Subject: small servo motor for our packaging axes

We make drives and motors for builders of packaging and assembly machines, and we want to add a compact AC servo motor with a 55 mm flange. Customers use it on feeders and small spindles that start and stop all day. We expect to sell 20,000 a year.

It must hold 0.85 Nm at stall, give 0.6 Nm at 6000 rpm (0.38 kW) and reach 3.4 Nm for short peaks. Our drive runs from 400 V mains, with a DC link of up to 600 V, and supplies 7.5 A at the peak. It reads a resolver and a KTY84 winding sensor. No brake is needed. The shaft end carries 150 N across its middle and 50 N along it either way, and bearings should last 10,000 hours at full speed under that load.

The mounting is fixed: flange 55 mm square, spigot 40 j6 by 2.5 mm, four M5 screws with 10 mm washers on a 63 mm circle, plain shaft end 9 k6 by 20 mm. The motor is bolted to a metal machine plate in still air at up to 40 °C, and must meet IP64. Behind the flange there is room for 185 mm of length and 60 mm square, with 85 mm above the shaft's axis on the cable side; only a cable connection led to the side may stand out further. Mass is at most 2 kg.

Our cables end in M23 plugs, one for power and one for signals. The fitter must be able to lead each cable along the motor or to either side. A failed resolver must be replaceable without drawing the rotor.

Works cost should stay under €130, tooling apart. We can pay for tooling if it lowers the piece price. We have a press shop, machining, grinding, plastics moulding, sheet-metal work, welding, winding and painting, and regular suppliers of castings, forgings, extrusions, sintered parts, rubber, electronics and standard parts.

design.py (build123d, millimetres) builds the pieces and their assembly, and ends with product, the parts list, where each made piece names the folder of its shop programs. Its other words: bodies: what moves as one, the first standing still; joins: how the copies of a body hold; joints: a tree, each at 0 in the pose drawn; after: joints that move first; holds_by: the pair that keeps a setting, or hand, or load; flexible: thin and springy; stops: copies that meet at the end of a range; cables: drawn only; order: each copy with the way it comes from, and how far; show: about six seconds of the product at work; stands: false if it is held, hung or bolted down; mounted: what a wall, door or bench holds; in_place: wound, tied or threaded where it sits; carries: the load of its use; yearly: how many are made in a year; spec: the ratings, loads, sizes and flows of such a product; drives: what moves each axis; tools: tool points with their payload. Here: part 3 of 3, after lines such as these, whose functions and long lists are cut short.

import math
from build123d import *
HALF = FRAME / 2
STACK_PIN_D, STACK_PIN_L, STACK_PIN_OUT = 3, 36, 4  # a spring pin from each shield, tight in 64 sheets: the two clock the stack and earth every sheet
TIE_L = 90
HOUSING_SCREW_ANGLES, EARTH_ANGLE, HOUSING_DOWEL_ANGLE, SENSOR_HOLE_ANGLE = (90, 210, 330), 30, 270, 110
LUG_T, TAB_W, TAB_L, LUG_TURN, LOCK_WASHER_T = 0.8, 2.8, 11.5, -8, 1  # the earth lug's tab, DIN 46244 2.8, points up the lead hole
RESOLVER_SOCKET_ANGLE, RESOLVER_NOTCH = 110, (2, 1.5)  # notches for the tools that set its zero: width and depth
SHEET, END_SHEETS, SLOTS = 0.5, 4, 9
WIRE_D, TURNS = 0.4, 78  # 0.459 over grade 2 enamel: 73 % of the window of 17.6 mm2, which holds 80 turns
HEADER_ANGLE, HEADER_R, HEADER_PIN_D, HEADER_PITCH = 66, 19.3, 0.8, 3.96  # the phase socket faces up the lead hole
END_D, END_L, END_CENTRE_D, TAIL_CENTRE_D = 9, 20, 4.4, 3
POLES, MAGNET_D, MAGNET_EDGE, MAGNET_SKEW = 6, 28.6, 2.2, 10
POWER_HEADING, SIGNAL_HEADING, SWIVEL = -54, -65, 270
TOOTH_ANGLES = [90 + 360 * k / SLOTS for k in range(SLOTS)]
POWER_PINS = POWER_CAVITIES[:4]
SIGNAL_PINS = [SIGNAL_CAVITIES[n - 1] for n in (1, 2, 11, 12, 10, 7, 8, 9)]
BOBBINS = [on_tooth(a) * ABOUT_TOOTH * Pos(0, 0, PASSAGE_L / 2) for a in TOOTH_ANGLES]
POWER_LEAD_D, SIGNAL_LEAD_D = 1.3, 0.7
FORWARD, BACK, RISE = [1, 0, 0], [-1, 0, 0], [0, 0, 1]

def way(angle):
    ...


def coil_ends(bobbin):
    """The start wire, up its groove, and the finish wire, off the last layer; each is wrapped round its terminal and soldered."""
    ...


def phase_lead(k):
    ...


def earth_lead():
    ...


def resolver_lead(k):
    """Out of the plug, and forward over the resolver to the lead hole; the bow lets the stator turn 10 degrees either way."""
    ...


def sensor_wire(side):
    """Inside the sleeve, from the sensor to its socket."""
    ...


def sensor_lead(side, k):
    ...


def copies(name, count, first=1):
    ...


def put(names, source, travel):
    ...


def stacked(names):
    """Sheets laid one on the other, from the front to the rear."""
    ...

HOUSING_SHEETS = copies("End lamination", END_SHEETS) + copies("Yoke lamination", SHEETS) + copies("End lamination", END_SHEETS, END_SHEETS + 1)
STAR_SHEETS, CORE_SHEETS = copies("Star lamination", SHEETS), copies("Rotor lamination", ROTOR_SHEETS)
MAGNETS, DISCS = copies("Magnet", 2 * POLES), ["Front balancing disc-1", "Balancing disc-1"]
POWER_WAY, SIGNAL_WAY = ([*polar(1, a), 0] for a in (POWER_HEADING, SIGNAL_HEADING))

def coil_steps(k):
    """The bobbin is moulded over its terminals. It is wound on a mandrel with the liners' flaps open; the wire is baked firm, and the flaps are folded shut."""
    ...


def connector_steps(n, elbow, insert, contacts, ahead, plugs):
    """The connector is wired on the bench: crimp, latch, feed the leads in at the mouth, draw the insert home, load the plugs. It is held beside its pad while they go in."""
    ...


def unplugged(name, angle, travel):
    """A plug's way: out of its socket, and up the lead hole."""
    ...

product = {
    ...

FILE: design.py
    # Supply: an outside inverter, DC link to 600 V, with the fuses, the current limit and the stop circuit; 1.3 A rated, 1.7 A at stall, 7.5 A at the peak.
    #   U, V, W: power pins 1, 2, 6 -> 0.35 mm2 PTFE leads -> phase plug and socket -> connection board, whose tracks join three coils in series each, and the star point.
    #     Fed in the order U, V, W, the shaft turns clockwise as seen from its end (IEC 60034-8), and the resolver counts up.
    #   Earth: the leading power pin -> earth spring -> elbow -> swivel spring -> base; and -> 0.35 mm2 lead -> earth plug -> lug in the rear shield.
    #     From there the stack pins bond every outer sheet, the shrink fit the star, and screws the other housings and both connectors' bases.
    # Resolver: excitation 7 V, 10 kHz, 50 mA from the inverter on signal pins 10, 7; sine on 1, 2; cosine on 11, 12; all through the resolver plug.
    # Winding sensor: 2 mA from the inverter on signal pins 8, 9, through the sensor plug. Its wires lie in the closed sleeve all the way past the live parts.
    # There is no brake, fan or electronics.
    "cables": [
        *[{"d": POWER_LEAD_D, "finish": colour + " plastic", "through": phase_lead(k)} for k, colour in enumerate(("black", "blue", "brown"))],
        {"d": POWER_LEAD_D, "finish": "green plastic", "through": earth_lead()},
        *[{"d": WIRE_D, "finish": "copper", "through": wire} for place in BOBBINS for wire in coil_ends(place)],
        *[{"d": SIGNAL_LEAD_D, "finish": colour + " plastic", "through": resolver_lead(k)} for k, colour in enumerate(("yellow", "blue", "red", "black", "orange", "white"))],
        *[{"d": SIGNAL_LEAD_D, "finish": "grey plastic", "through": wire} for side, k in ((-1, 6), (1, 7)) for wire in (sensor_wire(side), sensor_lead(side, k))],
    ],
    "order": [
        *[{"group": f"coil {k}", "steps": coil_steps(k)} for k in range(1, SLOTS + 1)],
        # both packs are stacked to height and not by count: sheets are added or dropped until the bonding press reads the length within 0.25
        {"group": "yoke", "steps": [*stacked(HOUSING_SHEETS), put("Stack pin-1", FORWARD, STACK_PIN_L), put("Stack pin-2", BACK, STACK_PIN_L)]},
        {"group": "board", "steps": [{"put": ["Connection board-1"]}, put("Phase socket-1", BACK, 5)]},
        {"group": "sensor", "steps": [{"put": ["Sensor sleeve-1"]}, put("Winding sensor-1", FORWARD, 5), put("Sensor socket-1", BACK, 5)]},
        # the finished stator is flash-tested, dipped in resin and cured, with its faces and sockets capped; the resin beds the sensor's tip between two coils
        {"group": "stator", "steps": [
            *stacked(STAR_SHEETS), *[put(f"@coil {k + 1}", way(a), 10) for k, a in enumerate(TOOTH_ANGLES)], put("@yoke", FORWARD, 75),
            {"put": copies("End wrap", 2), "in_place": "wound"}, put("@board", BACK, 10), put("@sensor", BACK, 12)]},
        # the front disc comes from the drive end and the rear one stops short of the knurl, so neither passes over it
        {"group": "rotor", "steps": [
            {"put": ["Shaft-1"]}, *[put(name, BACK, 115) for name in (*CORE_SHEETS, "Balancing disc-1")], put("Front balancing disc-1", FORWARD, 50),
            *[put(name, way(360 * k / POLES + (k >= POLES) * MAGNET_SKEW), 8) for k, name in enumerate(MAGNETS)],
            {"put": ["Bandage-1"], "in_place": "wound"},
            # cured and balanced, the rotor stands on an anvil by its shaft end; a sleeve presses the rear bearing on by its inner ring
            put(["Rear inner ring-1", "Rear outer ring-1"], BACK, 45), put("Tolerance ring-1", BACK, 25)]},
        {"group": "drive end", "steps": [
            {"put": ["Front shield-1"]}, put("Stack seal-1", BACK, 5), put(["Front inner ring-1", "Front outer ring-1"], BACK, 25),
            put("Bearing retainer-1", BACK, 20), put(copies("Retainer screw", 4), BACK, 25)]},
        {"group": "rear end", "steps": [
            {"put": ["Rear shield-1"]}, put("Dowel-1", BACK, 10), put("Stack seal-2", FORWARD, 5),
            {"put": ["Earth lug-1"], "path": [[4, 0, 0], [0, -2, -3.5], [25, 0, 0]]}, put("Lock washer-1", FORWARD, 25), put("Earth screw-1", FORWARD, 30),
            # the stator's length is gauged, and both shims are picked for it; bearing grease keeps shim and wave washer in their seat
            put("Spring shim-1", FORWARD, 32), put("Wave washer-1", FORWARD, 32), put("Bearing O-ring-1", FORWARD, 26), put("@stator", FORWARD, 42)]},
        # the rotor stands on its tail, and a tube through the flange's recess presses the front bearing on by its inner ring
        {"put": ["@rotor"]}, put("@drive end", FORWARD, 50), put("Shaft circlip-1", FORWARD, 30), put("Seal disc-1", FORWARD, 25),
        # from here on the shaft end stands in a bush whose floor is the anvil, and a loose fork keeps the flange from turning
        # the tie screws draw the stack pin into the front shield, so no pressing force crosses a bearing
        put("@rear end", BACK, 120), put(copies("Tie screw", 4), BACK, TIE_L + 10),
        {"group": "housing", "steps": [{"put": ["Feedback housing-1"]}, put("Housing seal-1", FORWARD, 5)]},
        put("@housing", BACK, 30), put(copies("Housing screw", 3), BACK, 45),
        *connector_steps(1, "Connector elbow-1", "Power insert", [copies("Power pin", len(POWER_PINS)), "Earth spring-1"], POWER_WAY,
                         [unplugged("Earth plug-1", EARTH_ANGLE + LUG_TURN + 90, 6.5), unplugged("Phase plug-1", HEADER_ANGLE, 4)]),
        *connector_steps(2, "Signal elbow-1", "Signal insert", [copies("Signal pin", len(SIGNAL_PINS))], SIGNAL_WAY, []),
        # shim and spacer slide over the tolerance ring
        put("Sensor plug-1", BACK, 30), put("Spacer shim-1", BACK, 42), put("Spacer-1", BACK, 42),
        # direct current from U to V holds the shaft at its electrical zero, and the resolver's rotor is pressed on with its notch in line with the stator's
        put(["Resolver rotor-1", "Resolver stator-1", "Resolver winding-1", "Resolver socket-1"], BACK, 30),
        {"put": ["Resolver plug-1"], "path": [[3.2 * v for v in way(RESOLVER_SOCKET_ANGLE)], [-10, 0, 0]]},
        # with that current still on, a pin spanner turns the resolver's stator until the sine output is nil; then the clamps are tightened
        put(copies("Servo clamp", 3), BACK, 25), put(copies("Clamp washer", 3), BACK, 25), put(copies("Clamp screw", 3), BACK, 30),
        put("Cover gasket-1", BACK, 10), put("Rear cover-1", BACK, 10), put(copies("Cover screw", 4), BACK, 15),
        put("Rating label-1", RISE, 5), put("Stock label-1", [0, -1, 0], 5),
    ],
    "show": [
        {"move": {"power swivel": 45 - POWER_HEADING}, "seconds": 1}, {"move": {"signal swivel": 45}, "seconds": 0.8},
        {"move": {"shaft": 1440}, "seconds": 1.5, "steady": True}, {"move": {"shaft": 1080}, "seconds": 0.7}, {"move": {"shaft": 0}, "seconds": 1},
        {"move": {"signal swivel": -115}, "seconds": 1}, {"move": {"power swivel": 0, "signal swivel": 0}, "seconds": 1},
    ],
    "stands": False, "mounted": ["Front shield-1"],  # bolted to its machine by the flange
    "carries": [{"on": ["Shaft-1"], "newtons": 150}],
    "spec": {
        "size": [173, None, 101], "grams": 1800, "volts": 400, "watts": 380, "ip": 64,
        "mates": [["Front shield-1", "PCD 63"]],
        "loads": [{"joint": "shaft", "newton_metres": 3.4}, {"on": "Shaft-1", "newtons": 150, "way": [0, 0, -1], "at": [END_L / 2, 0, HALF]}],
    },
}
